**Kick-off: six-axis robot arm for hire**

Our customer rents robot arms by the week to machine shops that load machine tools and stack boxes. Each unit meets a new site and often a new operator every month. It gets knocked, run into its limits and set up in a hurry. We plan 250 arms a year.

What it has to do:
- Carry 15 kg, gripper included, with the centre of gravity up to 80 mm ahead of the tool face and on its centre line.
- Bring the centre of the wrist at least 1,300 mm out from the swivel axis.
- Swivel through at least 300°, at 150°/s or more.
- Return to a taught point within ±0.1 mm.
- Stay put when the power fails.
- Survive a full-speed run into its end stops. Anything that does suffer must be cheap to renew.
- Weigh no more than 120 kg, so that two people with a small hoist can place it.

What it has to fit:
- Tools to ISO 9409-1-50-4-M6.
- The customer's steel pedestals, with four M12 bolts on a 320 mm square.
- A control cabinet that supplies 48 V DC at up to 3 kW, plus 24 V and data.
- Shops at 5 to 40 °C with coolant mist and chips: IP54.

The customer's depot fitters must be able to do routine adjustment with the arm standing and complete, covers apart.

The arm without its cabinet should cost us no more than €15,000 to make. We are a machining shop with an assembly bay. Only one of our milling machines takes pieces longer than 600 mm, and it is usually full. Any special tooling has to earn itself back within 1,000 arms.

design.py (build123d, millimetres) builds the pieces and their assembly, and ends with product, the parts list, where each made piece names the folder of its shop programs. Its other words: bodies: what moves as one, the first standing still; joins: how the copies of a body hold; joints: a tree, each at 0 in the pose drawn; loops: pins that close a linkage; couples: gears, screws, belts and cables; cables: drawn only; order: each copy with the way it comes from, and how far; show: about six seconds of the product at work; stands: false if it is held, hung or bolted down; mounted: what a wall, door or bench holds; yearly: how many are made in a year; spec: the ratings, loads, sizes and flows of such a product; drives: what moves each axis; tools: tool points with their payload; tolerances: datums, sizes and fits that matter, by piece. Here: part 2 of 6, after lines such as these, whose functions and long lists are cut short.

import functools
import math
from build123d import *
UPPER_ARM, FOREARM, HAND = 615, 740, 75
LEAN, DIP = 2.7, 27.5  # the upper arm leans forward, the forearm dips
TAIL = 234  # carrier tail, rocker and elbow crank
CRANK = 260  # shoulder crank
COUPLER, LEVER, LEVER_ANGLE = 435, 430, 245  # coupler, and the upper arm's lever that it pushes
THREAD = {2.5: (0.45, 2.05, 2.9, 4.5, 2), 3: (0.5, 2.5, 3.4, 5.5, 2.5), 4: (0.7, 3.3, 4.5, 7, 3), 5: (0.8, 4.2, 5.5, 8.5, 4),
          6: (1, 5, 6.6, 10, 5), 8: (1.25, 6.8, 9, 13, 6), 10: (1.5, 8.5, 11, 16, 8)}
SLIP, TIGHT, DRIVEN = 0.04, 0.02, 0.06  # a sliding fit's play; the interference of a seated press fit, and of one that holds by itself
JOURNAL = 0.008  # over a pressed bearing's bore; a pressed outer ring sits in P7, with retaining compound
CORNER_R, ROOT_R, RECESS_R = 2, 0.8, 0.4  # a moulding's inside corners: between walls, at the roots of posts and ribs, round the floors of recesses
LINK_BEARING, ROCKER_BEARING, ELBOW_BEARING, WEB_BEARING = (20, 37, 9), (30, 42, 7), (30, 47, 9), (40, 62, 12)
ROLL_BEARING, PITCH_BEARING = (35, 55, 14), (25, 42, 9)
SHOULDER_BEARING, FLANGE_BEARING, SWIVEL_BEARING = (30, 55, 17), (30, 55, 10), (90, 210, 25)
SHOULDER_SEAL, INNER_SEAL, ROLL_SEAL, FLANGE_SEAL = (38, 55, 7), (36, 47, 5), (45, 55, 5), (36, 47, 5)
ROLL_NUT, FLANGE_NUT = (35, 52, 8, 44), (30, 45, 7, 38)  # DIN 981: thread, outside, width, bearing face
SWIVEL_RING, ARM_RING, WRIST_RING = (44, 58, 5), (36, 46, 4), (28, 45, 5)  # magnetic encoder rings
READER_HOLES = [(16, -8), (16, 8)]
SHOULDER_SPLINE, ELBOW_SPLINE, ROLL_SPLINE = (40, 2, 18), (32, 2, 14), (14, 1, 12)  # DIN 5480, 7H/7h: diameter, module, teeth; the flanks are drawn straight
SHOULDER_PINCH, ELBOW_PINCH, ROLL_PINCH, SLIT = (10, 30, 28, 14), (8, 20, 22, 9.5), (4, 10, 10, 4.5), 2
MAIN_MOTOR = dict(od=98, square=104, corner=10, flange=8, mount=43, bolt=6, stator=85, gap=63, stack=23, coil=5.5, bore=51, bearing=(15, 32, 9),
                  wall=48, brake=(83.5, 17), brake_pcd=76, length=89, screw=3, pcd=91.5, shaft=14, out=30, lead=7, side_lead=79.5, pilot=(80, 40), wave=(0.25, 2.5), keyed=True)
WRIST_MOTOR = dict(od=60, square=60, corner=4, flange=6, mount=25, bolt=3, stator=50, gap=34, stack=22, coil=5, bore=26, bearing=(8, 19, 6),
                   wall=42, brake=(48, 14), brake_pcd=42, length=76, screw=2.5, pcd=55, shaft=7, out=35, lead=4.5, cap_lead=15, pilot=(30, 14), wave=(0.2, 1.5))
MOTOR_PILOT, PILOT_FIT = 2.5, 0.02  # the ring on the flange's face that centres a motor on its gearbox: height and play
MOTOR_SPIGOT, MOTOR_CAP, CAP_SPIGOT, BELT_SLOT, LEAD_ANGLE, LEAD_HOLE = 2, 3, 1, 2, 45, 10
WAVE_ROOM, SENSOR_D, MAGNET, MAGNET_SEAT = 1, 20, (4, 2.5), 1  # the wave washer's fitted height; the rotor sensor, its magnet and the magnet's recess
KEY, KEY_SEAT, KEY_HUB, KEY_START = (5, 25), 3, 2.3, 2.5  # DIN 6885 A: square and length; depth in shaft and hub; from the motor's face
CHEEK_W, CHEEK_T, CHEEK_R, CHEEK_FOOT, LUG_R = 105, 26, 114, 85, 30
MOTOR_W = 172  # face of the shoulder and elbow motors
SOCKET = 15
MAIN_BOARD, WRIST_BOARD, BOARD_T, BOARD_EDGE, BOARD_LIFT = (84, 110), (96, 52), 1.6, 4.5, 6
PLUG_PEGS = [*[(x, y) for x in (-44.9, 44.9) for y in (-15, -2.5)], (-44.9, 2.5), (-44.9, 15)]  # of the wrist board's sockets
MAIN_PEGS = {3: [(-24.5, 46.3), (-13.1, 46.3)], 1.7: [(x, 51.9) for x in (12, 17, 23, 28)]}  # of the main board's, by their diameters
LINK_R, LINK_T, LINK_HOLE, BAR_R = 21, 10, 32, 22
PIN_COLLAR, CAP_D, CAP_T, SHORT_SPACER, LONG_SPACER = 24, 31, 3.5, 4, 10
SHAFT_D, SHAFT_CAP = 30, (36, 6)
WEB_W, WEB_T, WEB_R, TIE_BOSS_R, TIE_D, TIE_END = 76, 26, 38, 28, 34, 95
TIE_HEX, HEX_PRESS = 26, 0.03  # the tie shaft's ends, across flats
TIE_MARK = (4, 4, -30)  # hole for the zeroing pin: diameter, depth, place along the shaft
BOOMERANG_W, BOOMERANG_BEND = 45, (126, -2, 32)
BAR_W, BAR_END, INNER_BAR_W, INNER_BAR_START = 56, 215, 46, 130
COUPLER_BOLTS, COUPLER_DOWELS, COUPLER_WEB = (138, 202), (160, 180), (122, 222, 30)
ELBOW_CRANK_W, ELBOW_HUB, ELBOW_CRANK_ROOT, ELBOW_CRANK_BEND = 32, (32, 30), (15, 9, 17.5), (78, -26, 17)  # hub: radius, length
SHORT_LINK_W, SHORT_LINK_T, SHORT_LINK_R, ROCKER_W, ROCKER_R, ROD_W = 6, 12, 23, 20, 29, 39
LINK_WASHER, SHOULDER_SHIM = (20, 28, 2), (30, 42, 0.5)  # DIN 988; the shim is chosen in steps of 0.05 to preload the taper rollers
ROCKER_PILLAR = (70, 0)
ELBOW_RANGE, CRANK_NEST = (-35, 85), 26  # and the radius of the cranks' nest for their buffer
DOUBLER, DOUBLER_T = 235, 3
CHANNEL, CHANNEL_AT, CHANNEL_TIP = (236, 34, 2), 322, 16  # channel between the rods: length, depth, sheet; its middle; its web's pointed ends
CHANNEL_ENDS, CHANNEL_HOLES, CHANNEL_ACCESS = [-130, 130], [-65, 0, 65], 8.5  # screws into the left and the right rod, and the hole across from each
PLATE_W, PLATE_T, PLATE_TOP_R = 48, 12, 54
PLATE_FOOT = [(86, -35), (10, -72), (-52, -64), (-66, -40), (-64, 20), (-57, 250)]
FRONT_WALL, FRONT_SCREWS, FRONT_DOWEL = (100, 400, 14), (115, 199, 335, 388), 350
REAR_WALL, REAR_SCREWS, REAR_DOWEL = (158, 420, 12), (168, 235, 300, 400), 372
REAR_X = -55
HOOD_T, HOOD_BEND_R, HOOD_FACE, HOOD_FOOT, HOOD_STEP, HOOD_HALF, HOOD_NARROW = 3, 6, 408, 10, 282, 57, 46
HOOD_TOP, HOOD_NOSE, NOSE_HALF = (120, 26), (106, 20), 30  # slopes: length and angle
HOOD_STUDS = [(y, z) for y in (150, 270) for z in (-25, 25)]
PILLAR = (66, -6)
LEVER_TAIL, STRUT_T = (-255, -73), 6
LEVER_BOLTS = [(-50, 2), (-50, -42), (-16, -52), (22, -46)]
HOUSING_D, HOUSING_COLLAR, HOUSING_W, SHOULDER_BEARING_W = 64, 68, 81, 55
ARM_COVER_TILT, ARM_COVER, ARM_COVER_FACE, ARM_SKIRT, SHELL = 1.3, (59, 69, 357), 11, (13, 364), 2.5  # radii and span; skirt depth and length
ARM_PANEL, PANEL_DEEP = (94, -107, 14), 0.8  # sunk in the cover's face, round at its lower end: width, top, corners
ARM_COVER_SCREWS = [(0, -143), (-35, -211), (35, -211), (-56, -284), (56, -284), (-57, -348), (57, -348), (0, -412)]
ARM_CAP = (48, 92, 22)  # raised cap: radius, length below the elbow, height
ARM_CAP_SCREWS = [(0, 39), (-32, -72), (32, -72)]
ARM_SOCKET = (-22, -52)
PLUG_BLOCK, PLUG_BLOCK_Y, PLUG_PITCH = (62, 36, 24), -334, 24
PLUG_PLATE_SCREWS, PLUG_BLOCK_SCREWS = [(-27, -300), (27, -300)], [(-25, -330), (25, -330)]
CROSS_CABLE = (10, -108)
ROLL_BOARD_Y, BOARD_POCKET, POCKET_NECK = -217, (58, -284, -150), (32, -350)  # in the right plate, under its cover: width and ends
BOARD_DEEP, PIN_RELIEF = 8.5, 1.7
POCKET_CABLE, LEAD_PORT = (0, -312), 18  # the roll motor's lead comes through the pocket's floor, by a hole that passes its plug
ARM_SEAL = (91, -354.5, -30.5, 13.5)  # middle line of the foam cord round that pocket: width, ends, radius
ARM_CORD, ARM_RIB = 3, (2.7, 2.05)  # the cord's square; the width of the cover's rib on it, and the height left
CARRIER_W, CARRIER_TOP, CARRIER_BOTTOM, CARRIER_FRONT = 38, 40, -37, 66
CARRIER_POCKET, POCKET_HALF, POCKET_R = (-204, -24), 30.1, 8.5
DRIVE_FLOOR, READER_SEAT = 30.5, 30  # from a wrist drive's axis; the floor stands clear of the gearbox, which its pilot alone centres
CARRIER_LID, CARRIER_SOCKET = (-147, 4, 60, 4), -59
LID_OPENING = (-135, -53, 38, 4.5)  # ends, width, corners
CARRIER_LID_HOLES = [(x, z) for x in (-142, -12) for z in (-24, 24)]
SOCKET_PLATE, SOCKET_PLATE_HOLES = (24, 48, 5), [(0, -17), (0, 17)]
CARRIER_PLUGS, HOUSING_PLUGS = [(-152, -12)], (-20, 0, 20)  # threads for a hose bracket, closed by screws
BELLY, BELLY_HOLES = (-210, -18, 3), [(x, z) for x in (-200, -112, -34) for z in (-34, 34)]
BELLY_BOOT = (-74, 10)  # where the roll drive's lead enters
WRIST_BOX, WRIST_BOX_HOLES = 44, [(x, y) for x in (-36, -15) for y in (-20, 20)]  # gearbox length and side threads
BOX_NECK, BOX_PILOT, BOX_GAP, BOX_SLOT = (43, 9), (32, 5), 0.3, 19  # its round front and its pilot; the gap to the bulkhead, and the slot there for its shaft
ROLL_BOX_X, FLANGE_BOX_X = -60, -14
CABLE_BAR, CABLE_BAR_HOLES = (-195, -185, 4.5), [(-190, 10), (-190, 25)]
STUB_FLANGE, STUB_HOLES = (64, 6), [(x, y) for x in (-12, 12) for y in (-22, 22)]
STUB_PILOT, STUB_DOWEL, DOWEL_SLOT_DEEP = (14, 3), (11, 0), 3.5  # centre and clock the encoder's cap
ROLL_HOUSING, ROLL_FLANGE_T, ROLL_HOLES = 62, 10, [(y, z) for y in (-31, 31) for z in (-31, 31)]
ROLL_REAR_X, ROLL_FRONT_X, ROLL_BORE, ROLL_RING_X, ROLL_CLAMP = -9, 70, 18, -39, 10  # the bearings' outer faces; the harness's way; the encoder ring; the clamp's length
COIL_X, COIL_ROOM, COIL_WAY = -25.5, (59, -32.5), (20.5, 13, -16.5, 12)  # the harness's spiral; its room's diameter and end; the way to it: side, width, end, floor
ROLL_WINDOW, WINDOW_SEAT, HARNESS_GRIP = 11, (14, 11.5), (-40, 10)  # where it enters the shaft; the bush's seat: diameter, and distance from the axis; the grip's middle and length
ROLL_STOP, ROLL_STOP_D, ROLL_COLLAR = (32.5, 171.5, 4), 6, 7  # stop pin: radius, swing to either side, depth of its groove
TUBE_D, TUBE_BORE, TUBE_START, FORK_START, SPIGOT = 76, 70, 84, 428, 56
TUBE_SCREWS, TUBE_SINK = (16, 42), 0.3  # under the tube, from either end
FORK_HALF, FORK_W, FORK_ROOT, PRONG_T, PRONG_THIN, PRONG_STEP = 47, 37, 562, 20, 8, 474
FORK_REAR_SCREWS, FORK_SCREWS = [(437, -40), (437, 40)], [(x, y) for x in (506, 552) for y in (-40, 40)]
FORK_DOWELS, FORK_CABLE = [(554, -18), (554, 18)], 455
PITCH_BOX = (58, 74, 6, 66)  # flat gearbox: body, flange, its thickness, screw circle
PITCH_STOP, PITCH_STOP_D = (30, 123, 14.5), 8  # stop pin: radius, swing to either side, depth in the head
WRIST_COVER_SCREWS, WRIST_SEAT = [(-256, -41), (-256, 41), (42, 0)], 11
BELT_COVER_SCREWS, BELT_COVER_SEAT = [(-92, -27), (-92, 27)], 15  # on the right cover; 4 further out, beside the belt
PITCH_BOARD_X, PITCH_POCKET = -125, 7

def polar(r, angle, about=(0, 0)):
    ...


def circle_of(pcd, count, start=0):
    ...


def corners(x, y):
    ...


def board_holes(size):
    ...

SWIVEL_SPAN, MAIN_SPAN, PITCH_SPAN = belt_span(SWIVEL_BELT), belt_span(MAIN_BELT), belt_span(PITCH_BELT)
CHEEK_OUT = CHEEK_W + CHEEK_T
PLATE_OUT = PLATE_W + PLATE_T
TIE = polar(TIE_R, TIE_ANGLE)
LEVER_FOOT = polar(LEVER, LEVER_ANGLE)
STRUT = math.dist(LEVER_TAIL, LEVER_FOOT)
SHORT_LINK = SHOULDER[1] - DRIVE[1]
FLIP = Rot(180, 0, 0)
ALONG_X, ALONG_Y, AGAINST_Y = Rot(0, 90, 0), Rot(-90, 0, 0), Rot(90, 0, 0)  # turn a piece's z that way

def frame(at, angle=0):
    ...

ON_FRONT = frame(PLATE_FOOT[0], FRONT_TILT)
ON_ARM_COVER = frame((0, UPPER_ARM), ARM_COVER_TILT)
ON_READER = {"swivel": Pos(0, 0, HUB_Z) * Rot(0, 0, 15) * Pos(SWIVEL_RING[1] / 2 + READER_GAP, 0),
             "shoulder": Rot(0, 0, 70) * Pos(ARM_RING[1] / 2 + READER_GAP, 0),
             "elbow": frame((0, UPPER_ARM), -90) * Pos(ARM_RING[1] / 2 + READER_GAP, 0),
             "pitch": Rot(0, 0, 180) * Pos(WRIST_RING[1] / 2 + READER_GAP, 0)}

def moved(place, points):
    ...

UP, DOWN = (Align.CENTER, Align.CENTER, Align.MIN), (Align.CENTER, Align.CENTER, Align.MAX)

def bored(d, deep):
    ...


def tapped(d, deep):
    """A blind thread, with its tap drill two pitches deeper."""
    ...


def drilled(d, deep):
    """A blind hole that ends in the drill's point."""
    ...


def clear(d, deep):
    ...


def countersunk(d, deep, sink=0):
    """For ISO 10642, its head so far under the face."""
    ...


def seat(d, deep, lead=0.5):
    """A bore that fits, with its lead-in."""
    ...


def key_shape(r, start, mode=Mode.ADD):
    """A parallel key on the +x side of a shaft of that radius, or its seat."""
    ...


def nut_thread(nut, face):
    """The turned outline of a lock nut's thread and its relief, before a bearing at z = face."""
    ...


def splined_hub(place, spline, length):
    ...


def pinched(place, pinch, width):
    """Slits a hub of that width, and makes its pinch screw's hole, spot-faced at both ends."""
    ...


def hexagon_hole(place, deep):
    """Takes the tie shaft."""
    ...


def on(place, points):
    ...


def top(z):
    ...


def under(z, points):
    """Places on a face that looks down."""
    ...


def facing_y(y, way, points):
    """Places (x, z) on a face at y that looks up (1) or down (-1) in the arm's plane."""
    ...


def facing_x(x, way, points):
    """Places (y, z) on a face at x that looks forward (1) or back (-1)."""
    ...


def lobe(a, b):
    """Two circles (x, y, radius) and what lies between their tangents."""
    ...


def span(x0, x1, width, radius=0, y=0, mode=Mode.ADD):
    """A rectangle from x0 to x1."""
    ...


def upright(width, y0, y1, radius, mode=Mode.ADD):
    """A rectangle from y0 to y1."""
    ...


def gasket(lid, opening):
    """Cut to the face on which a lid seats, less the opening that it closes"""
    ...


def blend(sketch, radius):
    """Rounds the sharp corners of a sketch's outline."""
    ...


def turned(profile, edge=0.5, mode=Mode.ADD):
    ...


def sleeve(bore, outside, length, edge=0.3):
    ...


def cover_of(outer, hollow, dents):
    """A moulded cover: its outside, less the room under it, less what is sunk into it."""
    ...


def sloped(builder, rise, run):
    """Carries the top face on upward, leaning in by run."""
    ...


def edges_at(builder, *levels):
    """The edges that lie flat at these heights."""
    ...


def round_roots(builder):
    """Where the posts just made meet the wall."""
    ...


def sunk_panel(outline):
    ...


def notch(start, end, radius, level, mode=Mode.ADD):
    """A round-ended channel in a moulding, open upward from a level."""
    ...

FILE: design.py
# ======== Motors
def motor_levels(m):
    """Depths behind the flange's face: the stack's two ends, the brake's seat, the cap."""
    stack = m["flange"] + MOTOR_SPIGOT + 1 + m["coil"]
    return stack, stack + m["stack"], m["wall"] + m["bearing"][2] + 2, m["length"] - MOTOR_CAP


def lead_way(m):
    return m["brake"][0] / 2 - m["lead"] / 2 - 2.5, 0


def side_lead(m):
    return Rot(0, 0, LEAD_ANGLE) * Pos(m["od"] / 2, 0, -m["side_lead"]) * ALONG_X


def motor_flange(m):
    outside, pilot, hollow = m["bearing"][1], m["pilot"][0] - PILOT_FIT, m["pilot"][1]
    with BuildPart() as flange:
        with BuildSketch():
            RectangleRounded(m["square"], m["square"], m["corner"])
        extrude(amount=-m["flange"])
        Cylinder(m["stator"] / 2, m["flange"] + MOTOR_SPIGOT, align=DOWN)
        bored(outside - 5, 20)
        turned([(hollow, 0), (pilot, 0), (pilot, MOTOR_PILOT - 0.4), (pilot - 0.8, MOTOR_PILOT), (hollow, MOTOR_PILOT)], 0)
        with under(-m["flange"] - MOTOR_SPIGOT, [(0, 0)]):
            seat(outside, m["flange"] + MOTOR_SPIGOT - 2)
        with Locations(*circle_of(m["pcd"], 4, 22.5)):
            clear(m["screw"], 20)
            bored(THREAD[m["screw"]][3] + 0.5, m["screw"] + 0.3)
        with BuildSketch():  # slots, to tension a belt
            with Locations(*corners(m["mount"], m["mount"])):
                SlotCenterToCenter(BELT_SLOT, THREAD[m["bolt"]][2])
        extrude(amount=-m["flange"], mode=Mode.SUBTRACT)
    return flange.part


def motor_housing(m):
    _, stack_end, brake, cap = motor_levels(m)
    _, outside, width = m["bearing"]
    room, glued = m["brake"][0] + 2, m["stator"] + 0.05
    with BuildPart() as housing:
        turned([(glued, -m["flange"]), (m["od"], -m["flange"]), (m["od"], -cap), (room, -cap), (room, -brake), (outside - 5, -brake), (outside - 5, -m["wall"] - width),
                (outside, -m["wall"] - width), (outside, -m["wall"]), (m["stator"] - 3, -m["wall"]), (m["stator"] - 3, -stack_end), (glued, -stack_end)], 0.3)
        with on(top(-m["flange"]), circle_of(m["pcd"], 4, 22.5)):
            tapped(m["screw"], 9)
        with under(-cap, circle_of(m["pcd"], 3, 60)):
            tapped(m["screw"], 8)
        with under(-brake, circle_of(m["brake_pcd"], 3, 60)):
            bored(m["screw"], brake - m["wall"])
        with under(-brake, [lead_way(m)]):  # way for the winding's leads
            bored(m["lead"] + 0.5, brake - m["wall"])
        if "side_lead" in m:
            with Locations(side_lead(m)):
                bored(LEAD_HOLE, (m["od"] - room) / 2 + 2)
    return housing.part


def motor_cap(m):
    spigot, nest = m["brake"][0] + 2 - SLIP, SENSOR_D + SLIP
    with BuildPart() as cap:
        turned([(0, 0), (nest, 0), (nest, -CAP_SPIGOT), (spigot - 0.6, -CAP_SPIGOT), (spigot, 0.3 - CAP_SPIGOT), (spigot, 0), (m["od"], 0), (m["od"], MOTOR_CAP), (0, MOTOR_CAP)], 0)
        with on(top(MOTOR_CAP), circle_of(m["pcd"], 3, 60)):
            clear(m["screw"], MOTOR_CAP)
        if "cap_lead" in m:
            with on(top(MOTOR_CAP), [(m["cap_lead"], 0)]):
                bored(m["lead"] + 0.5, MOTOR_CAP + CAP_SPIGOT)
    return cap.part


def motor_shaft(m):
    stack, stack_end, brake, _ = motor_levels(m)
    journal, width = m["bearing"][0] + JOURNAL, m["bearing"][2]
    end, d, rear = brake + m["brake"][1] + MAGNET_SEAT, m["shaft"], m["wall"] - WAVE_ROOM
    with BuildPart() as shaft:
        turned([(0, m["out"]), (d, m["out"]), (d, -1), (journal, -1), (journal, -2 - width), (journal + 3, -2 - width), (journal + 3, -stack), (m["bore"] - SLIP, -stack),
                (m["bore"] - SLIP, -stack_end), (m["bore"] + 3, -stack_end), (m["bore"] + 3, -stack_end - 2), (journal + 3, -stack_end - 2), (journal + 3, -rear),
                (journal, -rear), (journal, -brake), (d, -brake), (d, -end), (0, -end)], 0.3)
        with under(-end, [(0, 0)]):
            bored(MAGNET[0] + 0.1, MAGNET_SEAT)
        if "keyed" in m:
            key_shape(d / 2, KEY_START, Mode.SUBTRACT)
        else:
            with Locations((d / 2 - 1, 0, 2)):  # flat for the pulley or gearbox
                Box(2, d, m["out"], align=(Align.MIN, Align.CENTER, Align.MIN), mode=Mode.SUBTRACT)
        with Locations((d / 2 - 1, 0, -brake - 1)):  # flat for the brake
            Box(2, d, end, align=(Align.MIN, Align.CENTER, Align.MAX), mode=Mode.SUBTRACT)
    return shaft.part


def make_main_motor_flange():
    return motor_flange(MAIN_MOTOR)


def make_main_motor_housing():
    return motor_housing(MAIN_MOTOR)


def make_main_motor_cap():
    return motor_cap(MAIN_MOTOR)


def make_main_motor_shaft():
    return motor_shaft(MAIN_MOTOR)


def make_wrist_motor_flange():
    return motor_flange(WRIST_MOTOR)


def make_wrist_motor_housing():
    return motor_housing(WRIST_MOTOR)


def make_wrist_motor_cap():
    return motor_cap(WRIST_MOTOR)


def make_wrist_motor_shaft():
    return motor_shaft(WRIST_MOTOR)


def make_motor_spacer():
    return sleeve(6.5, 12, MOTOR_W - MAIN_MOTOR["flange"] - CHEEK_OUT)


def board(size):
    with BuildPart() as plate:
        with BuildSketch():
            RectangleRounded(*size, 3)
        extrude(amount=BOARD_T)
        with on(top(BOARD_T), board_holes(size)):
            bored(3.2, BOARD_T)
    return plate.part


def make_main_driver_board():
    with BuildPart() as main:
        add(board(MAIN_BOARD))
        for d, pegs in MAIN_PEGS.items():
            with on(top(BOARD_T), pegs):
                bored(d, BOARD_T)
    return main.part


def make_wrist_driver_board():
    with BuildPart() as wrist:
        add(board(WRIST_BOARD))
        with on(top(BOARD_T), PLUG_PEGS):
            bored(1.7, BOARD_T)
    return wrist.part


# ======== Linkages
SHORT_LINK_SEAT = SHORT_LINK_W + SHORT_LINK_T - LINK_BEARING[2]
WEB_CLAMP, CRANK_CLAMP = top(-WEB_T / 2) * FLIP, top(ELBOW_HUB[1] / 2 + 3)


def bearing_eye(size=LINK_BEARING, hole=LINK_HOLE, thickness=LINK_T):
    seat(size[1] - TIGHT, size[2])
    bored(hole, thickness)


def pin(half, collar=0, d=LINK_BEARING[0], screw=5):
    """A pin with a thread in each end, which stops 0.3 short of the caps."""
    end, seat_d = half - 0.3, d - 0.01
    middle = [(PIN_COLLAR, -collar), (PIN_COLLAR, collar)] if collar else []
    with BuildPart() as part:
        turned([(0, -end), (seat_d, -end), *([(seat_d, -collar), *middle, (seat_d, collar)] if collar else []), (seat_d, end), (0, end)])
        with Locations(top(end), top(-end) * FLIP):
            tapped(screw, 2.8 * screw)
    return part.part


def headed_pin(grip):
    with BuildPart() as part:
        turned([(0, -2.5), (26, -2.5), (26, 0), (LINK_BEARING[0] - 0.01, 0), (LINK_BEARING[0] - 0.01, grip - 0.3), (0, grip - 0.3)])
        with Locations(top(grip - 0.3)):
            tapped(5, 14)
    return part.part


def make_knee_pin():
    return headed_pin(BAR_W + LINK_T - BOOMERANG_W)


def make_strut_pin():
    return headed_pin(LINK_T + STRUT_T)


def make_foot_pin():
    return pin(PLATE_OUT + LINK_T + STRUT_T)


def make_foot_sleeve():
    return sleeve(LINK_BEARING[0] + 0.1, PIN_COLLAR, 2 * (INNER_BAR_W + LINK_T - LINK_BEARING[2]))


def make_crank_pin():
    return pin(ELBOW_CRANK_W + LINK_T, SHORT_LINK_SEAT)


def make_rocker_pin():
    return pin(ROD_W + LINK_T, SHORT_LINK_SEAT)


def make_tail_pin():
    return pin(ROD_W + LINK_T)


def make_shoulder_shaft():
    return pin(CHEEK_OUT, d=SHAFT_D, screw=8)


def end_cap(d, step, thickness, screw):
    with BuildPart() as cap:
        turned([(THREAD[screw][2], 0), (step, 0), (step, 0.5), (d, 0.5), (d, thickness), (2.24 * screw, thickness), (THREAD[screw][2], thickness - 1.12 * screw + THREAD[screw][2] / 2)], 0.4)
    return cap.part


def make_pin_cap():
    return end_cap(CAP_D, PIN_COLLAR - 0.5, CAP_T, 5)


def make_shaft_cap():
    return end_cap(SHAFT_CAP[0] - SLIP, SHAFT_D + 4.5, SHAFT_CAP[1], 8)


def make_encoder_cap():
    """Carries the elbow's ring"""
    d, deep = STUB_PILOT
    with BuildPart() as cap:
        add(make_shaft_cap())
        turned([(THREAD[8][2], -deep), (d - 0.02, -deep), (d - 0.02, 1), (THREAD[8][2], 1)], 0)
        chamfer(cap.edges().group_by(Axis.Z)[0].sort_by(SortBy.LENGTH)[-1], 0.4)
        with BuildSketch(), Locations(STUB_DOWEL):  # a slot for the dowel, which so only clocks it
            SlotOverall(4.5, 3.03)
        extrude(amount=DOWEL_SLOT_DEEP, mode=Mode.SUBTRACT)
    return cap.part


def make_short_spacer():
    return sleeve(LINK_BEARING[0] + 0.1, PIN_COLLAR, SHORT_SPACER)


def make_long_spacer():
    return sleeve(LINK_BEARING[0] + 0.1, PIN_COLLAR, LONG_SPACER)


def make_rocker_sleeve():
    return sleeve(SHAFT_D + 0.1, SHAFT_D + 3.5, 2 * (ROCKER_W + LINK_T - ROCKER_BEARING[2]))


def make_encoder_sleeve():
    """Centred by its bore, and clamped with the shaft's other rings; the inner seal runs on its end."""
    length, land, bore = SHOULDER_BEARING_W - SHOULDER_SHIM[2] - ROCKER_W - LINK_T, PLATE_W - 1 - ROCKER_W - LINK_T, SHAFT_D + 0.02
    with BuildPart() as part:
        turned([(bore, 0), (SHAFT_D + 3.5, 0), (SHAFT_D + 3.5, 2), (ARM_RING[0] - SLIP, 2), (ARM_RING[0] - SLIP, land - 1), (INNER_SEAL[0], land), (INNER_SEAL[0], length), (bore, length)], 0.3)
    return part.part


def make_shoulder_spacer():
    return sleeve(SHAFT_D + 0.1, SHOULDER_SEAL[0], CHEEK_W - SHOULDER_BEARING_W - SHOULDER_BEARING[2], 0.8)


def make_tie_shaft():
    end, d = TIE_END - 0.3, SHAFT_D - 0.4
    with BuildPart() as shaft:
        turned([(0, -end), (d, -end), (d, -BOOMERANG_W), (TIE_D, -BOOMERANG_W), (TIE_D, BOOMERANG_W), (d, BOOMERANG_W), (d, end), (0, end)])
        with Locations(top(end), top(-end) * FLIP):
            tapped(8, 18)
        with BuildSketch(top(BOOMERANG_W), top(-BOOMERANG_W) * FLIP):
            Circle(TIE_D)
            RegularPolygon((TIE_HEX + HEX_PRESS) / 2, 6, major_radius=False, mode=Mode.SUBTRACT)
        extrude(amount=TIE_END, mode=Mode.SUBTRACT)
        with facing_y(TIE_D / 2, 1, [(0, TIE_MARK[2])]):
            drilled(*TIE_MARK[:2])
    return shaft.part


def crank_web():
    with BuildPart() as web:
        with BuildSketch():
            lobe((0, 0, WEB_R), (*TIE, TIE_BOSS_R))
        extrude(amount=WEB_T)
        with on(top(WEB_T), [TIE]):
            bored(SHAFT_CAP[0] + 4, WEB_W + WEB_T - TIE_END)
        hexagon_hole(Pos(*TIE, WEB_T), WEB_T)
    return web.part


def make_idle_web():
    with BuildPart() as web:
        add(crank_web())
        with Locations(top(WEB_T)):
            bearing_eye(WEB_BEARING, WEB_BEARING[1] - 6, WEB_T)
    return web.part


def make_driven_web():
    with BuildPart() as web:
        add(mirror(crank_web(), Plane.XY, mode=Mode.PRIVATE))
        splined_hub(top(-WEB_T) * FLIP, SHOULDER_SPLINE, WEB_T)
        pinched(WEB_CLAMP, SHOULDER_PINCH, WEB_T)
    return web.part


def make_right_boomerang():
    height = WEB_W - BOOMERANG_W
    with BuildPart() as plate:
        with BuildSketch() as outline:
            lobe((*TIE, TIE_BOSS_R + 1), BOOMERANG_BEND)
            lobe(BOOMERANG_BEND, (CRANK, 0, LINK_R))
            blend(outline, 30)
        extrude(amount=LINK_T)
        with Locations(TIE):
            Cylinder(TIE_BOSS_R - 3, height, align=UP)
        hexagon_hole(Pos(*TIE, height), height)
        with on(top(LINK_T), [(CRANK, 0)]):
            bored(LINK_BEARING[0], LINK_T)
    return plate.part


def make_left_boomerang():
    return mirror(make_right_boomerang(), Plane.XY)


def make_knee_bar():
    with BuildPart() as bar:
        with BuildSketch():
            lobe((0, 0, BAR_R), (BAR_END, 0, BAR_R))
        extrude(amount=LINK_T)
        with Locations(top(LINK_T)):
            bearing_eye()
            with Locations(*[(x, 0) for x in COUPLER_BOLTS]):
                countersunk(8, LINK_T)
            with Locations(*[(x, 0) for x in COUPLER_DOWELS]):
                bored(8, LINK_T)
    return bar.part


def make_coupler_bar():
    with BuildPart() as bar:
        with BuildSketch():
            lobe((INNER_BAR_START, 0, BAR_R), (COUPLER, 0, BAR_R))
        extrude(amount=LINK_T)
        with on(top(LINK_T), [(COUPLER, 0)]):
            bearing_eye()
        with on(top(LINK_T), [(x, 0) for x in COUPLER_BOLTS]):
            clear(8, LINK_T)
        with on(top(LINK_T), [(x, 0) for x in COUPLER_DOWELS]):
            bored(8, LINK_T)
    return bar.part


def make_coupler_web():
    start, end, thick = COUPLER_WEB
    with BuildPart() as web:
        with BuildSketch():
            span(start, end, thick, 4)
        extrude(amount=INNER_BAR_W, both=True)
        for face in (top(INNER_BAR_W), top(-INNER_BAR_W) * FLIP):
            with on(face, [(x, 0) for x in COUPLER_BOLTS]):
                tapped(8, 18)
            with on(face, [(x, 0) for x in COUPLER_DOWELS]):
                bored(8, 13)
    return web.part


def elbow_crank_plate():
    """Bent, to pass between tie shaft and hood when the arm leans far forward"""
    with BuildPart() as plate:
        with BuildSketch() as outline:
            Circle(ELBOW_HUB[0])
            lobe(ELBOW_CRANK_ROOT, ELBOW_CRANK_BEND)
            lobe(ELBOW_CRANK_BEND, (TAIL, 0, LINK_R))
            blend(outline, 12)
            with Locations(polar(SHORT_LINK, DIP - ELBOW_RANGE[0] - 90)):
                Circle(CRANK_NEST, mode=Mode.SUBTRACT)
        extrude(amount=LINK_T)
        with on(top(LINK_T), [(TAIL, 0)]):
            bored(LINK_BEARING[0], LINK_T)
    return plate.part


def make_elbow_crank():
    radius, length = ELBOW_HUB
    with BuildPart() as crank:
        add(elbow_crank_plate())
        Cylinder(radius - 3, length, align=UP)
        splined_hub(top(length), ELBOW_SPLINE, length)
        pinched(CRANK_CLAMP, ELBOW_PINCH, 2 * length)
    return crank.part


def make_idle_crank():
    with BuildPart() as crank:
        add(mirror(elbow_crank_plate(), Plane.XY, mode=Mode.PRIVATE))
        with under(-LINK_T, [(0, 0)]):
            bearing_eye(ROCKER_BEARING, ROCKER_BEARING[1] - 4)
    return crank.part


def make_short_link():
    with BuildPart() as link:
        with BuildSketch():
            lobe((0, 0, SHORT_LINK_R), (SHORT_LINK, 0, SHORT_LINK_R))
        extrude(amount=SHORT_LINK_T)
        with on(top(SHORT_LINK_T), [(0, 0), (SHORT_LINK, 0)]):
            bearing_eye(thickness=SHORT_LINK_T)
    return link.part


def pillar(half, d):
    with BuildPart() as part:
        turned([(0, -half), (d, -half), (d, half), (0, half)])
        with Locations(top(half), top(-half) * FLIP):
            tapped(5, 15)
    return part.part


def make_rocker_pillar():
    return pillar(ROCKER_W, 20)


def make_rocker_plate():
    with BuildPart() as plate:
        with BuildSketch():
            lobe((0, 0, ROCKER_R), (TAIL, 0, LINK_R + 1))
        extrude(amount=LINK_T)
        with Locations(top(LINK_T)):
            bearing_eye(ROCKER_BEARING, ROCKER_BEARING[1] - 4)
        with on(top(LINK_T), [(TAIL, 0)]):
            bored(LINK_BEARING[0], LINK_T)
        with on(top(LINK_T), [ROCKER_PILLAR]):
            countersunk(5, LINK_T)
    return plate.part


def rod_bar(screws):
    with BuildPart() as rod:
        with BuildSketch():
            lobe((0, 0, BAR_R), (UPPER_ARM, 0, BAR_R))
        extrude(amount=LINK_T)
        with BuildSketch(Plane.XY.offset(LINK_T)):
            lobe((UPPER_ARM - DOUBLER, 0, BAR_R), (UPPER_ARM, 0, BAR_R))
        extrude(amount=DOUBLER_T)
        with Locations(top(LINK_T)):
            bearing_eye()
        with on(top(LINK_T + DOUBLER_T), [(UPPER_ARM, 0)]):
            seat(LINK_BEARING[1] - TIGHT, LINK_BEARING[2] + DOUBLER_T)
            bored(LINK_HOLE, LINK_T + DOUBLER_T)
        with under(0, [(CHANNEL_AT + x, 0) for x in screws]):
            tapped(4, 6.5)
    return rod.part


def make_rod():
    return rod_bar(CHANNEL_HOLES)


def make_left_rod():
    with BuildPart() as rod:
        add(rod_bar(CHANNEL_ENDS))
        with under(0, [(CHANNEL_AT + x, 0) for x in CHANNEL_HOLES]):  # the right rod's screws are driven through these
            bored(CHANNEL_ACCESS, LINK_T + DOUBLER_T)
    return rod.part


def channel_web():
    end, half = CHANNEL[0] / 2, ROD_W - 2 * CHANNEL[2]
    return [(end, -half), (end + CHANNEL_TIP, 0), (end, half), (-end, half), (-end - CHANNEL_TIP, 0), (-end, -half)]


def make_rod_channel():
    """A U along x, open toward +z; its flanges lie on the rods."""
    length, depth, t = CHANNEL
    with BuildPart() as channel:
        with BuildSketch(Plane.YZ) as section:
            with Locations((0, depth / 2)):
                Rectangle(2 * ROD_W, depth)
            fillet(section.vertices().group_by(Axis.Y)[0], 2 * t)
        extrude(amount=length / 2, both=True)
        with BuildSketch(Plane.YZ) as inside:
            with Locations((0, depth / 2 + t)):
                Rectangle(2 * (ROD_W - t), depth)
            fillet(inside.vertices().group_by(Axis.Y)[0], t)
        extrude(amount=length / 2, both=True, mode=Mode.SUBTRACT)
        with BuildSketch():
            Polygon(*channel_web(), align=None)
        extrude(amount=t)
        for y in (ROD_W, t - ROD_W):
            with BuildSketch(Plane.XZ.offset(-y)):
                with Locations((0, depth - 12)):
                    SlotCenterToCenter(2 * CHANNEL_ENDS[-1], 24)
            extrude(amount=t)
        for way, screws in ((1, CHANNEL_HOLES), (-1, CHANNEL_ENDS)):
            with facing_y(way * ROD_W, way, [(x, depth - 12) for x in screws]):
                clear(4, t)
            with facing_y(-way * ROD_W, -way, [(x, depth - 12) for x in screws]):
                bored(CHANNEL_ACCESS, t)
    return channel.part


# ======== Upper arm
WALL_SCREWS = [*moved(ON_FRONT, [(-FRONT_WALL[2] / 2, y) for y in FRONT_SCREWS]), *[(REAR_X + REAR_WALL[2] / 2 + 1, y) for y in REAR_SCREWS]]
WALL_DOWELS = [*moved(ON_FRONT, [(-FRONT_WALL[2] / 2, FRONT_DOWEL)]), (REAR_X + REAR_WALL[2] / 2 + 1, REAR_DOWEL)]


def arm_plate(tapped_holes, cable_holes):
    with BuildPart() as plate:
        with BuildSketch() as outline:
            Polygon((PLATE_TOP_R, UPPER_ARM), (-PLATE_TOP_R, UPPER_ARM), *PLATE_FOOT[::-1], align=None)
            fillet(outline.vertices().filter_by(lambda v: v.Y < 0), 6)
            with Locations((0, UPPER_ARM)):
                Circle(PLATE_TOP_R)
        extrude(amount=PLATE_T)
        face = top(PLATE_T)
        with Locations(face):
            seat(HOUSING_D, PLATE_T)
        with on(face, [(0, UPPER_ARM)]):
            bearing_eye(ELBOW_BEARING, ELBOW_BEARING[1] - 5, PLATE_T)
        with on(face, [*WALL_SCREWS, PILLAR]):
            countersunk(5, PLATE_T)
        with on(face, WALL_DOWELS):
            bored(5, PLATE_T)
        with under(0, LEVER_BOLTS):
            countersunk(8, PLATE_T)
        with on(face * ON_ARM_COVER, ARM_COVER_SCREWS):
            bored(4, PLATE_T)
        for d, points in (*tapped_holes, *cable_holes):
            with on(face, points):
                bored(d, PLATE_T)
    return plate.part

def make_right_arm_plate():
    floor = top(PLATE_T - BOARD_DEEP) * ON_ARM_COVER
    with BuildPart() as plate:
        add(arm_plate([(3, moved(ON_ARM_COVER, ARM_CAP_SCREWS + PLUG_PLATE_SCREWS + PLUG_BLOCK_SCREWS))], [(20, moved(ON_ARM_COVER, [CROSS_CABLE]))]))
        with BuildSketch(floor):  # the roll drive's board lies here, under the cover
            upright(*BOARD_POCKET, 6.5)
            upright(*POCKET_NECK, BOARD_POCKET[2], 6.5)
        extrude(amount=BOARD_DEEP, mode=Mode.SUBTRACT)
        with BuildSketch(floor * frame((0, ROLL_BOARD_Y), 90)):
            RectangleRounded(76, 54, 4.5)
            RectangleRounded(98, 34, 4.5)
        extrude(amount=-PIN_RELIEF, mode=Mode.SUBTRACT)
        with on(floor * frame((0, ROLL_BOARD_Y), 90), board_holes(WRIST_BOARD)):
            bored(3, PLATE_T)
        with on(floor, [POCKET_CABLE]):
            bored(LEAD_PORT, PLATE_T)
    return plate.part


def make_left_arm_plate():
    return mirror(arm_plate([(3, moved(ON_READER["shoulder"], READER_HOLES) + moved(ON_READER["elbow"], READER_HOLES)), (4, moved(ON_ARM_COVER, ARM_CAP_SCREWS[:1]))],
                            [(20, moved(ON_ARM_COVER, [CROSS_CABLE]))]), Plane.XY)


def arm_wall(size, screws, dowel):
    start, end, thick = size
    with BuildPart() as wall:
        with Locations((0, start, 0)):
            Box(thick, end - start, 2 * PLATE_W, align=(Align.CENTER, Align.MIN, Align.CENTER))
        for way in (top(PLATE_W), top(-PLATE_W) * Rot(0, 180, 0)):
            with on(way, [(0, y) for y in screws]):
                tapped(5, 15)
            with on(way, [(0, dowel)]):
                bored(5, 10)
    return wall.part


def make_front_wall():
    with BuildPart() as wall:
        add(arm_wall(FRONT_WALL, FRONT_SCREWS, FRONT_DOWEL))
        with facing_x(FRONT_WALL[2] / 2, 1, HOOD_STUDS):
            clear(4, FRONT_WALL[2])
    return wall.part


def make_rear_wall():
    return arm_wall(REAR_WALL, REAR_SCREWS, REAR_DOWEL)


def make_hood():
    """Bent sheet; its face runs along y, and both slopes lean toward -x."""
    (top_length, top_angle), (nose_length, nose_angle), r = HOOD_TOP, HOOD_NOSE, HOOD_BEND_R
    with BuildPart() as hood:
        with BuildSketch(Plane.YZ):
            span(0, HOOD_FOOT, 2 * NOSE_HALF)
            span(HOOD_FOOT, HOOD_STEP, 2 * HOOD_HALF)
            span(HOOD_STEP, HOOD_FACE, 2 * HOOD_NARROW)
        extrude(amount=HOOD_T)
        for y, way, length, angle, half in ((HOOD_FACE, 1, top_length, top_angle, HOOD_NARROW), (0, -1, nose_length, nose_angle, NOSE_HALF)):
            with BuildSketch(Plane.XZ.offset(-y)) as section:
                span(0, HOOD_T, 2 * half)
            revolve(axis=Axis((-r, y, 0), (0, 0, way)), revolution_arc=angle)
            extrude(section.sketch.rotate(Axis((-r, y, 0), (0, 0, way)), angle), length, dir=(*polar(1, way * (90 + angle)), 0))
        with facing_x(HOOD_T, 1, HOOD_STUDS):
            bored(4, HOOD_T)
    return hood.part


def make_arm_pillar():
    return pillar(PLATE_W, 12)


def make_arm_lever():
    with BuildPart() as lever:
        with BuildSketch() as outline:
            lobe((-30, -16, 46), (*LEVER_TAIL, LINK_R))
            lobe((0, 0, HOUSING_COLLAR / 2 + 6), (-48, -40, 24))
            lobe((-48, -40, 24), (*LEVER_BOLTS[-1], 13))
            lobe((0, 0, HOUSING_COLLAR / 2 + 6), (*LEVER_BOLTS[-1], 13))
            lobe((-98, -42, 25), (*LEVER_FOOT, LINK_R))
            fillet(outline.vertices().filter_by(lambda v: -140 < v.X < -55 and -100 < v.Y < -50), 9)
        extrude(amount=LINK_T)
        with Locations(top(LINK_T)):
            seat(HOUSING_D, LINK_T)
            with Locations(LEVER_TAIL, LEVER_FOOT):
                bored(LINK_BEARING[0], LINK_T)
            with Locations(*LEVER_BOLTS):
                bored(8, LINK_T)
    return lever.part


def make_strut():
    with BuildPart() as strut:
        with BuildSketch():
            lobe((0, 0, LINK_R + 1), (STRUT, 0, LINK_R + 1))
        extrude(amount=STRUT_T)
        with on(top(STRUT_T), [(0, 0), (STRUT, 0)]):
            bored(LINK_BEARING[0], STRUT_T)
    return strut.part


def make_shoulder_housing():
    length, shelf, collar = HOUSING_W - PLATE_W, SHOULDER_BEARING_W - PLATE_W, PLATE_T + LINK_T
    with BuildPart() as housing:
        turned([(INNER_SEAL[1], 0), (HOUSING_D + DRIVEN, 0), (HOUSING_D + DRIVEN, collar), (HOUSING_COLLAR, collar), (HOUSING_COLLAR, length),
                (SHOULDER_BEARING[1] - TIGHT, length), (SHOULDER_BEARING[1] - TIGHT, shelf), (INNER_SEAL[1], shelf)])
    return housing.part


def arm_cover_body(inset, wall):
    (small, large, length), side, face = ARM_COVER, 5 - wall * 0.4, ARM_COVER_FACE - wall
    with BuildPart() as body:
        with BuildSketch(Plane.XY.offset(-ARM_SKIRT[0])):
            lobe((0, 0, small + 0.7 - inset), (0, -length, large + 0.7 - inset))
        extrude(amount=ARM_SKIRT[0] + side, taper=3)
        sloped(body, face - side, 6 - wall * 0.6)
        if wall:
            fillet(edges_at(body, side, face), CORNER_R)
    return body.part


def arm_seal_outline(wall):
    width, low, high, radius = ARM_SEAL
    with BuildSketch() as outline:
        for by, mode in ((wall / 2, Mode.ADD), (-wall / 2, Mode.SUBTRACT)):
            upright(width + 2 * by, low - by, high + by, radius + by, mode)
    return outline.sketch


@functools.cache
def arm_cover_solids(right):
    cups = ARM_COVER_SCREWS + ([] if right else ARM_CAP_SCREWS[:1])
    posts = ARM_CAP_SCREWS + PLUG_PLATE_SCREWS + PLUG_BLOCK_SCREWS if right else []
    outer, notches = arm_cover_body(0, 0), [((x, y), (1.3 * x, y)) for x, y in cups if abs(x) > ARM_PANEL[0] / 2]
    with BuildPart() as hollow:
        add(arm_cover_body(SHELL, SHELL))
        with on(top(0), [p for p in cups if abs(p[0]) < ARM_PANEL[0] / 2]):
            Cone(6.2, 6.6, ARM_COVER_FACE, align=UP, mode=Mode.SUBTRACT)
        round_roots(hollow)
        for start, end in notches:
            notch(start, end, 6.3, 0, Mode.SUBTRACT)
            round_roots(hollow)
        if posts:
            with on(top(0), posts):
                Cone(3.7, 4, ARM_COVER_FACE, align=UP, mode=Mode.SUBTRACT)
            round_roots(hollow)
            root = ARM_COVER_FACE - SHELL
            extrude(top(root) * arm_seal_outline(ARM_RIB[0]), ARM_RIB[1] - root, taper=1, mode=Mode.SUBTRACT)
            fillet(hollow.edges(Select.LAST).group_by(Axis.Z)[-1], ROOT_R)
        with BuildSketch(Plane.XY.offset(-ARM_SKIRT[0])):  # no skirt at the lower end
            with Locations((0, -ARM_SKIRT[1] - 50)):
                Rectangle(170, 100)
        extrude(amount=ARM_SKIRT[0], taper=3)
    with BuildPart() as dents:
        with on(top(3), cups):
            Cone(4.1, 4.5, ARM_COVER_FACE, align=UP)
        for start, end in notches:
            notch(start, end, 4.3, 3)
        fillet(edges_at(dents, 3), RECESS_R)
        with on(top(3), cups):
            Cylinder(2.5, 3, align=DOWN)
        with BuildSketch(Plane.XY.offset(ARM_COVER_FACE)) as panel:
            upright(ARM_PANEL[0], -ARM_COVER[2], ARM_PANEL[1], 0)
            fillet(panel.vertices().group_by(Axis.Y)[-1], ARM_PANEL[2])
            with Locations((0, -ARM_COVER[2])):
                Circle(ARM_PANEL[0] / 2)
        add(sunk_panel(panel.sketch))
        if right:
            with on(top(0), posts):
                Cone(2, 2.2, ARM_COVER_FACE + 1, align=UP)
            with on(top(ARM_COVER_FACE - SHELL), [(0, PLUG_BLOCK_Y), ARM_SOCKET]):
                Cone(14, 14.2, SHELL + 1, align=UP)
    return outer, hollow.part, dents.part


def make_right_arm_cover():
    return cover_of(*arm_cover_solids(True))


def make_left_arm_cover():
    return cover_of(*arm_cover_solids(False))


def arm_cap_body(wall):
    radius, length, height = ARM_CAP
    side, face = height - 10 - wall * 0.4, height - wall
    with BuildPart() as body:
        with BuildSketch() as outline:
            Circle(radius - wall)
            with Locations((0, (wall - length) / 2)):
                Rectangle(2 * (radius - wall), length - wall)
            fillet(outline.vertices().group_by(Axis.Y)[0], 16 - wall)
        extrude(amount=side, taper=2)
        sloped(body, face - side, 7 - wall * 0.5)
        if wall:
            fillet(edges_at(body, side, face), CORNER_R)
    return body.part


def arm_cap_solids(socket_hole=SOCKET):
    height = ARM_CAP[2]
    with BuildPart() as hollow:
        add(arm_cap_body(SHELL))
        with on(top(0), ARM_CAP_SCREWS):
            Cone(3.6, 5.8, height, align=UP, mode=Mode.SUBTRACT)
        round_roots(hollow)
        with on(top(height - 7), [ARM_SOCKET]):
            Cone(SOCKET / 2 + 2.4, SOCKET / 2 + 2.6, 7, align=UP, mode=Mode.SUBTRACT)
        round_roots(hollow)
    with BuildPart() as dents:
        with on(top(height - 6), ARM_CAP_SCREWS):
            Cone(3.2, 3.4, 7, align=UP)
        fillet(edges_at(dents, height - 6), RECESS_R)
        with on(top(height - 6), ARM_CAP_SCREWS):
            Cone(1.7, 1.9, height - 6, align=DOWN)
        with on(top(height - 7), [ARM_SOCKET]):
            Cylinder(socket_hole / 2, 8, align=UP)
    return arm_cap_body(0), hollow.part, dents.part


def make_arm_cap():
    return cover_of(*arm_cap_solids())


def make_plug_block():
    width, length, height = PLUG_BLOCK
    with BuildPart() as block:
        with BuildSketch():
            with Locations((0, PLUG_BLOCK_Y + 14)):
                RectangleRounded(width + 10, length + 28, 4)
        extrude(amount=3)
        with BuildSketch():
            with Locations((0, PLUG_BLOCK_Y)):
                RectangleRounded(width, length, 3)
        extrude(amount=height)
        chamfer(block.edges().group_by(Axis.Z)[-1], 1)
        with BuildSketch():
            span(10.5 - width / 2, width / 2 - 10.5, length - 10, 4.5, y=PLUG_BLOCK_Y + 2)
        extrude(amount=height - 3, mode=Mode.SUBTRACT)
        with facing_y(PLUG_BLOCK_Y - length / 2, -1, [(x, height / 2) for x in (-PLUG_PITCH / 2, PLUG_PITCH / 2)]):
            bored(SOCKET, 12)
        with on(top(3), PLUG_PLATE_SCREWS):
            countersunk(3, 3)
        with on(top(height), PLUG_BLOCK_SCREWS):
            clear(3, height)
            bored(6.4, 6)
    return block.part


# ======== Forearm
ROLL_HUB = ROLL_BOX_X + BOX_PILOT[1] + 1
ROLL_SPLINE_END = ROLL_HUB + 17
ROLL_READER = Pos(ROLL_RING_X + 6.5, READER_SEAT, 0) * AGAINST_Y * Rot(0, 0, 180)
SHAFT_CLAMP, ON_WINDOW = top(ROLL_HUB + ROLL_CLAMP / 2) * Rot(0, 0, -90), Pos(WINDOW_SEAT[1], 0, COIL_X) * ALONG_X
BOX_SINK = {"roll": 3, "flange": 1.5}  # the side screws' heads


def gearbox_screws(x):
    return [(x + a, b) for a, b in WRIST_BOX_HOLES]


ROLL_BOX_SCREWS = [p for p in gearbox_screws(ROLL_BOX_X) if p[0] > -90 or p[1] < 0]


def drive_room(rear, box):
    """A wrist drive's pocket, up to the bulkhead that centres its gearbox."""
    span(rear, box + BOX_GAP, 2 * POCKET_HALF, POCKET_R)


def make_carrier():
    (rear, front), (aside, width, end, floor) = CARRIER_POCKET, COIL_WAY
    with BuildPart() as carrier:
        with BuildSketch():
            lobe((-TAIL, 0, LINK_R + 1), (-186, CARRIER_TOP - 30, 30))
            lobe((-TAIL, 0, LINK_R + 1), (-212, CARRIER_BOTTOM + 14, 14))
            Polygon((-212, CARRIER_BOTTOM), (CARRIER_FRONT, CARRIER_BOTTOM), (CARRIER_FRONT, CARRIER_TOP), (-186, CARRIER_TOP), (-212, 0), align=None)
        extrude(amount=CARRIER_W, both=True)
        with BuildSketch(Plane.XZ.offset(-DRIVE_FLOOR)):  # room for the roll drive, open below
            drive_room(rear, ROLL_BOX_X)
        extrude(amount=70, mode=Mode.SUBTRACT)
        with BuildSketch(Plane.XZ.offset(-READER_SEAT)):
            span(ROLL_BOX_X + BOX_PILOT[1], front, 2 * POCKET_HALF, POCKET_R)
        extrude(amount=70, mode=Mode.SUBTRACT)
        with Locations((ROLL_BOX_X, 0, 0)):
            Box(2 * POCKET_R, 40, BOX_SLOT, align=(Align.CENTER, Align.MAX, Align.CENTER), mode=Mode.SUBTRACT)
        with BuildSketch(Plane.XZ.offset(-CARRIER_TOP)):  # cable ways under the lid
            span(*LID_OPENING)
            span(ROLL_BOX_X - 20, end, width, 4.5, y=aside)
        extrude(amount=CARRIER_TOP - READER_SEAT, mode=Mode.SUBTRACT)
        with BuildSketch(Plane.XZ.offset(-CARRIER_TOP)):
            span(COIL_ROOM[1] - 4, end, width, 4.5, y=aside)
        extrude(amount=CARRIER_TOP - floor, mode=Mode.SUBTRACT)
        with facing_x(CARRIER_FRONT, 1, [(0, 0)]):
            seat(ROLL_HOUSING, CARRIER_FRONT - ROLL_REAR_X)
            bored(COIL_ROOM[0], CARRIER_FRONT - COIL_ROOM[1])
            bored(BOX_PILOT[0], CARRIER_FRONT - ROLL_BOX_X)
        with facing_x(CARRIER_FRONT, 1, ROLL_HOLES):
            tapped(5, 17)
        with facing_y(CARRIER_TOP, 1, CARRIER_LID_HOLES):
            tapped(3, 7)
        with facing_y(CARRIER_BOTTOM, -1, BELLY_HOLES):
            tapped(3, 8.5)
        with on(ROLL_READER, READER_HOLES):
            bored(3, CARRIER_TOP - READER_SEAT)
        with on(top(CARRIER_W), [(-TAIL, 0)]):
            seat(LINK_BEARING[0], 2 * CARRIER_W)
        for side in (top(CARRIER_W), top(-CARRIER_W) * FLIP):
            with Locations(side):
                seat(SHAFT_D, 3)
            with on(side, STUB_HOLES):
                tapped(5, 11.5)
        for side in (lambda points: on(top(CARRIER_W), points), lambda points: under(-CARRIER_W, points)):
            with side(ROLL_BOX_SCREWS):
                clear(5, CARRIER_W - POCKET_HALF)
                bored(10.5, BOX_SINK["roll"])
            with side(CABLE_BAR_HOLES):
                countersunk(4, CARRIER_W - POCKET_HALF)
            with side(CARRIER_PLUGS):
                countersunk(4, 2.5)
                bored(4, CARRIER_W - POCKET_HALF)
    return carrier.part


def make_cable_bar():
    """Braces the carrier's open cheeks; the roll motor's lead is tied to it."""
    rear, front, low = CABLE_BAR
    with BuildPart() as bar:
        with BuildSketch():
            span(rear, front, 29.5 - low, y=(29.5 + low) / 2)
        extrude(amount=30, both=True)
        for places in (on(top(30), CABLE_BAR_HOLES), under(-30, CABLE_BAR_HOLES)):
            with places:
                tapped(4, 10)
        with facing_x(front, 1, [(12, 0)]):
            bored(9, front - rear)
    return bar.part


def make_carrier_lid():
    rear, front, width, t = CARRIER_LID
    with BuildPart() as lid:
        with BuildSketch():
            span(rear, front, width, 5)
        extrude(amount=t)
        with on(top(t), CARRIER_LID_HOLES):
            countersunk(3, t)
        with on(top(t), [(CARRIER_SOCKET, 0)]):
            bored(LEAD_PORT, t)
        with on(top(t) * Pos(CARRIER_SOCKET, 0), SOCKET_PLATE_HOLES):
            bored(3, t)
    return lid.part


def make_socket_plate():
    """Comes off the lid with the forearm's harness on it."""
    length, width, t = SOCKET_PLATE
    with BuildPart() as plate:
        with BuildSketch():
            RectangleRounded(length, width, 3)
        extrude(amount=t)
        with on(top(t), SOCKET_PLATE_HOLES):
            countersunk(3, t)
        with Locations(top(t)):
            bored(SOCKET, t)
    return plate.part


def make_carrier_gasket():
    with BuildSketch() as opening:
        span(*LID_OPENING)
    return gasket(make_carrier_lid(), opening.sketch)


def make_belly_plate():
    rear, front, t = BELLY
    with BuildPart() as plate:
        with BuildSketch():
            span(rear, front, 2 * CARRIER_W, 3)
        extrude(amount=t)
        with on(top(t), BELLY_HOLES):
            clear(3, t)
        with on(top(t), [BELLY_BOOT]):
            bored(LEAD_PORT, t)
    return plate.part


def make_belly_gasket():
    with BuildSketch() as opening:
        span(*CARRIER_POCKET, 2 * POCKET_HALF, POCKET_R)
    return gasket(make_belly_plate(), opening.sketch)


def make_elbow_stub():
    flange, t = STUB_FLANGE
    shoulder, end = PLATE_OUT - ELBOW_BEARING[2] - CARRIER_W, PLATE_OUT - CARRIER_W - 0.3
    with BuildPart() as stub:
        turned([(0, -2.5), (SHAFT_D - 0.02, -2.5), (SHAFT_D - 0.02, 0), (flange, 0), (flange, t), (35, t), (35, shoulder), (SHAFT_D - 0.01, shoulder), (SHAFT_D - 0.01, end), (0, end)])
        with on(top(t), STUB_HOLES):
            countersunk(5, t)
        with Locations(top(end)):
            tapped(8, 16)
            seat(STUB_PILOT[0], STUB_PILOT[1], 0.3)
        with on(top(end), [STUB_DOWEL]):
            bored(3, 5.5)
    return stub.part


def make_roll_housing():
    """Holds both taper roller bearings, back to back; it goes into the carrier with the shaft in it and the preload set."""
    (_, outside, width), face, body = ROLL_BEARING, CARRIER_FRONT + ROLL_FLANGE_T, ROLL_HOUSING - 0.02
    rear, front, cup = ROLL_REAR_X + width, ROLL_FRONT_X - width, outside - TIGHT
    with BuildPart() as housing:
        with BuildSketch(Plane.XY.offset(CARRIER_FRONT)):
            span(-CARRIER_W, CARRIER_W, CARRIER_TOP - CARRIER_BOTTOM, 2, y=(CARRIER_TOP + CARRIER_BOTTOM) / 2)
        extrude(amount=ROLL_FLANGE_T)
        turned([(0, ROLL_REAR_X + 1), (body, ROLL_REAR_X + 1), (body, CARRIER_FRONT + 1), (0, CARRIER_FRONT + 1)])
        with Locations(top(face)):
            seat(cup, face - front)
            bored(outside - 6, face - ROLL_REAR_X)
        with under(ROLL_REAR_X + 1, [(0, 0)]):
            seat(cup, rear - ROLL_REAR_X - 1)
        with on(top(face), ROLL_HOLES):
            clear(5, ROLL_FLANGE_T)
            bored(9.5, 5.2)
        with on(top(face), [(ROLL_STOP[0], 0)]):
            bored(ROLL_STOP_D, 8)
        with facing_y(CARRIER_TOP, 1, [(x, face - ROLL_FLANGE_T / 2) for x in HOUSING_PLUGS]):
            countersunk(3, 1.9)
            tapped(3, 7)
    return housing.part


def make_roll_shaft():
    """Its x points down. The harness is threaded through the window with its contacts loose, and they are pushed into their plug afterwards."""
    (bore, _, width), hub, glue, (radius, swing, deep) = ROLL_BEARING, WRIST_RING[0] - SLIP, TUBE_BORE - 0.1, ROLL_STOP
    collar, end, thread = TUBE_START - ROLL_COLLAR, TUBE_START + SPIGOT, nut_thread(ROLL_NUT, ROLL_REAR_X)
    with BuildPart() as shaft:
        turned([(0, ROLL_HUB), (hub, ROLL_HUB), (hub, thread[0][1]), *thread, (bore - 0.01, thread[-1][1]), (bore - 0.01, ROLL_FRONT_X - width - 3), (bore + JOURNAL, ROLL_FRONT_X - width - 1),
                (bore + JOURNAL, ROLL_FRONT_X - 0.5), (bore + 1, ROLL_FRONT_X), (ROLL_SEAL[0], ROLL_FRONT_X), (ROLL_SEAL[0], collar), (TUBE_D, collar), (TUBE_D, TUBE_START), (glue, TUBE_START),
                (glue, end), (62, end), (62, TUBE_START + 4), (ROLL_BORE, TUBE_START + 4), (ROLL_BORE, ROLL_SPLINE_END), (0, ROLL_SPLINE_END)], 0.3)
        splined_hub(top(ROLL_HUB) * FLIP, ROLL_SPLINE, ROLL_SPLINE_END - ROLL_HUB)
        pinched(SHAFT_CLAMP, ROLL_PINCH, ROLL_CLAMP)
        with Locations(top(ROLL_HUB + ROLL_CLAMP)):  # frees the clamp from the rest of the hub
            Box(2 * hub, hub, SLIT, align=(Align.CENTER, Align.MIN, Align.MIN), mode=Mode.SUBTRACT)
        with Locations(ON_WINDOW):
            Cylinder(WINDOW_SEAT[0] / 2, hub, align=UP, mode=Mode.SUBTRACT)
            seat(ROLL_WINDOW, WINDOW_SEAT[1])
        with facing_x(glue / 2, 1, [(0, TUBE_START + z) for z in TUBE_SCREWS]):
            bored(4, 6)
        with BuildSketch(Plane.XY.offset(collar)):  # track of the stop pin
            SlotArc(Edge.make_circle(radius, start_angle=90 - swing, end_angle=90 + swing), ROLL_STOP_D + 0.6)
        extrude(amount=deep, mode=Mode.SUBTRACT)
    return shaft.part


def make_forearm_tube():
    """Bonded on both spigots, and locked there by screws from below."""
    length = FORK_START - TUBE_START
    with BuildPart() as tube:
        add(sleeve(TUBE_BORE, TUBE_D, length, 0.5))
        with facing_x(TUBE_D / 2, 1, [(0, z) for end in TUBE_SCREWS for z in (end, length - end)]):
            countersunk(4, 6, TUBE_SINK)
    return tube.part


PITCH_MOTOR_X = FOREARM - PITCH_SPAN


def make_fork_root():
    with BuildPart() as root:
        with BuildSketch():
            span(FORK_START, FORK_ROOT, 2 * FORK_HALF)
        extrude(amount=FORK_W, both=True)
        with facing_x(FORK_START, -1, [(0, 0)]):
            Cylinder((TUBE_BORE - 0.1) / 2, SPIGOT, align=UP)
        with facing_x(FORK_START - SPIGOT, -1, [(0, 0)]):
            bored(56, FORK_CABLE + 16 - FORK_START + SPIGOT)
        with facing_y(-TUBE_BORE / 2, -1, [(FORK_START - x, 0) for x in TUBE_SCREWS]):
            bored(4, 9)
        with BuildSketch():  # room for the pitch motor
            span(PITCH_MOTOR_X - 34, PITCH_MOTOR_X + 34, 67, 8.5)
        extrude(amount=FORK_W, both=True, mode=Mode.SUBTRACT)
        with under(-FORK_W, [(FORK_CABLE, 0)]):
            bored(28, 16)
        for side in (top(FORK_W), top(-FORK_W) * FLIP):
            with on(side, FORK_REAR_SCREWS + FORK_SCREWS):
                tapped(5, 14)
            with on(side, FORK_DOWELS):
                bored(5, 10)
    return root.part


def prong():
    """Built from the wrist centre, its outer face up."""
    back = Pos(-FOREARM, 0)
    with BuildPart() as plate:
        with BuildSketch():
            span(FORK_START - FOREARM, 0, 2 * FORK_HALF)
            Circle(FORK_HALF)
        extrude(amount=PRONG_T)
        with Locations((PRONG_STEP - FOREARM, 0, PRONG_THIN)):
            Box(100, 100, PRONG_T, align=(Align.MAX, Align.CENTER, Align.MIN), mode=Mode.SUBTRACT)
        with on(top(PRONG_THIN) * back, FORK_REAR_SCREWS):
            countersunk(5, PRONG_THIN)
        with on(top(PRONG_T) * back, FORK_SCREWS):
            countersunk(5, PRONG_T)
        with on(top(PRONG_T) * back, FORK_DOWELS):
            bored(5, PRONG_T)
        with on(top(PRONG_T), WRIST_COVER_SCREWS):
            tapped(4, 12)
    return plate.part


def make_right_prong():
    body, flange, t, pcd = PITCH_BOX
    with BuildPart() as plate:
        add(prong())
        with Locations(top(PRONG_T)):
            bored(flange + 0.5, t)
        with Locations(top(PRONG_T - t)):
            seat(body, PRONG_T)
            with Locations(*circle_of(pcd, 6, 30)):
                bored(3, PRONG_T)
        with on(top(PRONG_T), [(-PITCH_SPAN, 0)]):
            bored(34, PRONG_T)
            with Locations(*corners(WRIST_MOTOR["mount"], WRIST_MOTOR["mount"])):
                bored(3, PRONG_T)
        with BuildSketch(Plane.XY.offset(PRONG_T)):  # lightening pocket
            span(-172, -52, 42, 8.5)
        extrude(amount=-12, mode=Mode.SUBTRACT)
        with on(top(PRONG_T), BELT_COVER_SCREWS):
            tapped(4, 12)
    return plate.part


def make_left_prong():
    with BuildPart() as plate:
        add(prong())
        with Locations(top(PRONG_T)):
            bearing_eye(PITCH_BEARING, PITCH_BEARING[1] - 5, PRONG_T)
        with on(top(PRONG_T) * ON_READER["pitch"], READER_HOLES):
            tapped(3, 8)
        with BuildSketch(Pos(-PITCH_SPAN, 0)):  # the pitch motor is tensioned, and comes out, through here
            RectangleRounded(63, 63, 6.5)
        extrude(amount=PRONG_T, mode=Mode.SUBTRACT)
        with on(top(PRONG_THIN), [(FORK_CABLE - FOREARM, 0)]):
            bored(30, PRONG_THIN)
        with BuildSketch(Plane.XY.offset(PRONG_T)):  # room for the driver board
            span(PITCH_BOARD_X - 52, PITCH_BOARD_X + 52, 70, 6.5)
        extrude(amount=-PITCH_POCKET, mode=Mode.SUBTRACT)
        with BuildSketch():  # track of the head's stop pin
            SlotArc(Edge.make_circle(PITCH_STOP[0], start_angle=90 - PITCH_STOP[1], end_angle=90 + PITCH_STOP[1]), PITCH_STOP_D + 2)
        extrude(amount=4, mode=Mode.SUBTRACT)
        with on(top(PRONG_T - PITCH_POCKET) * Pos(PITCH_BOARD_X, 0), board_holes(WRIST_BOARD)):
            bored(3, PRONG_T)
    return plate.part
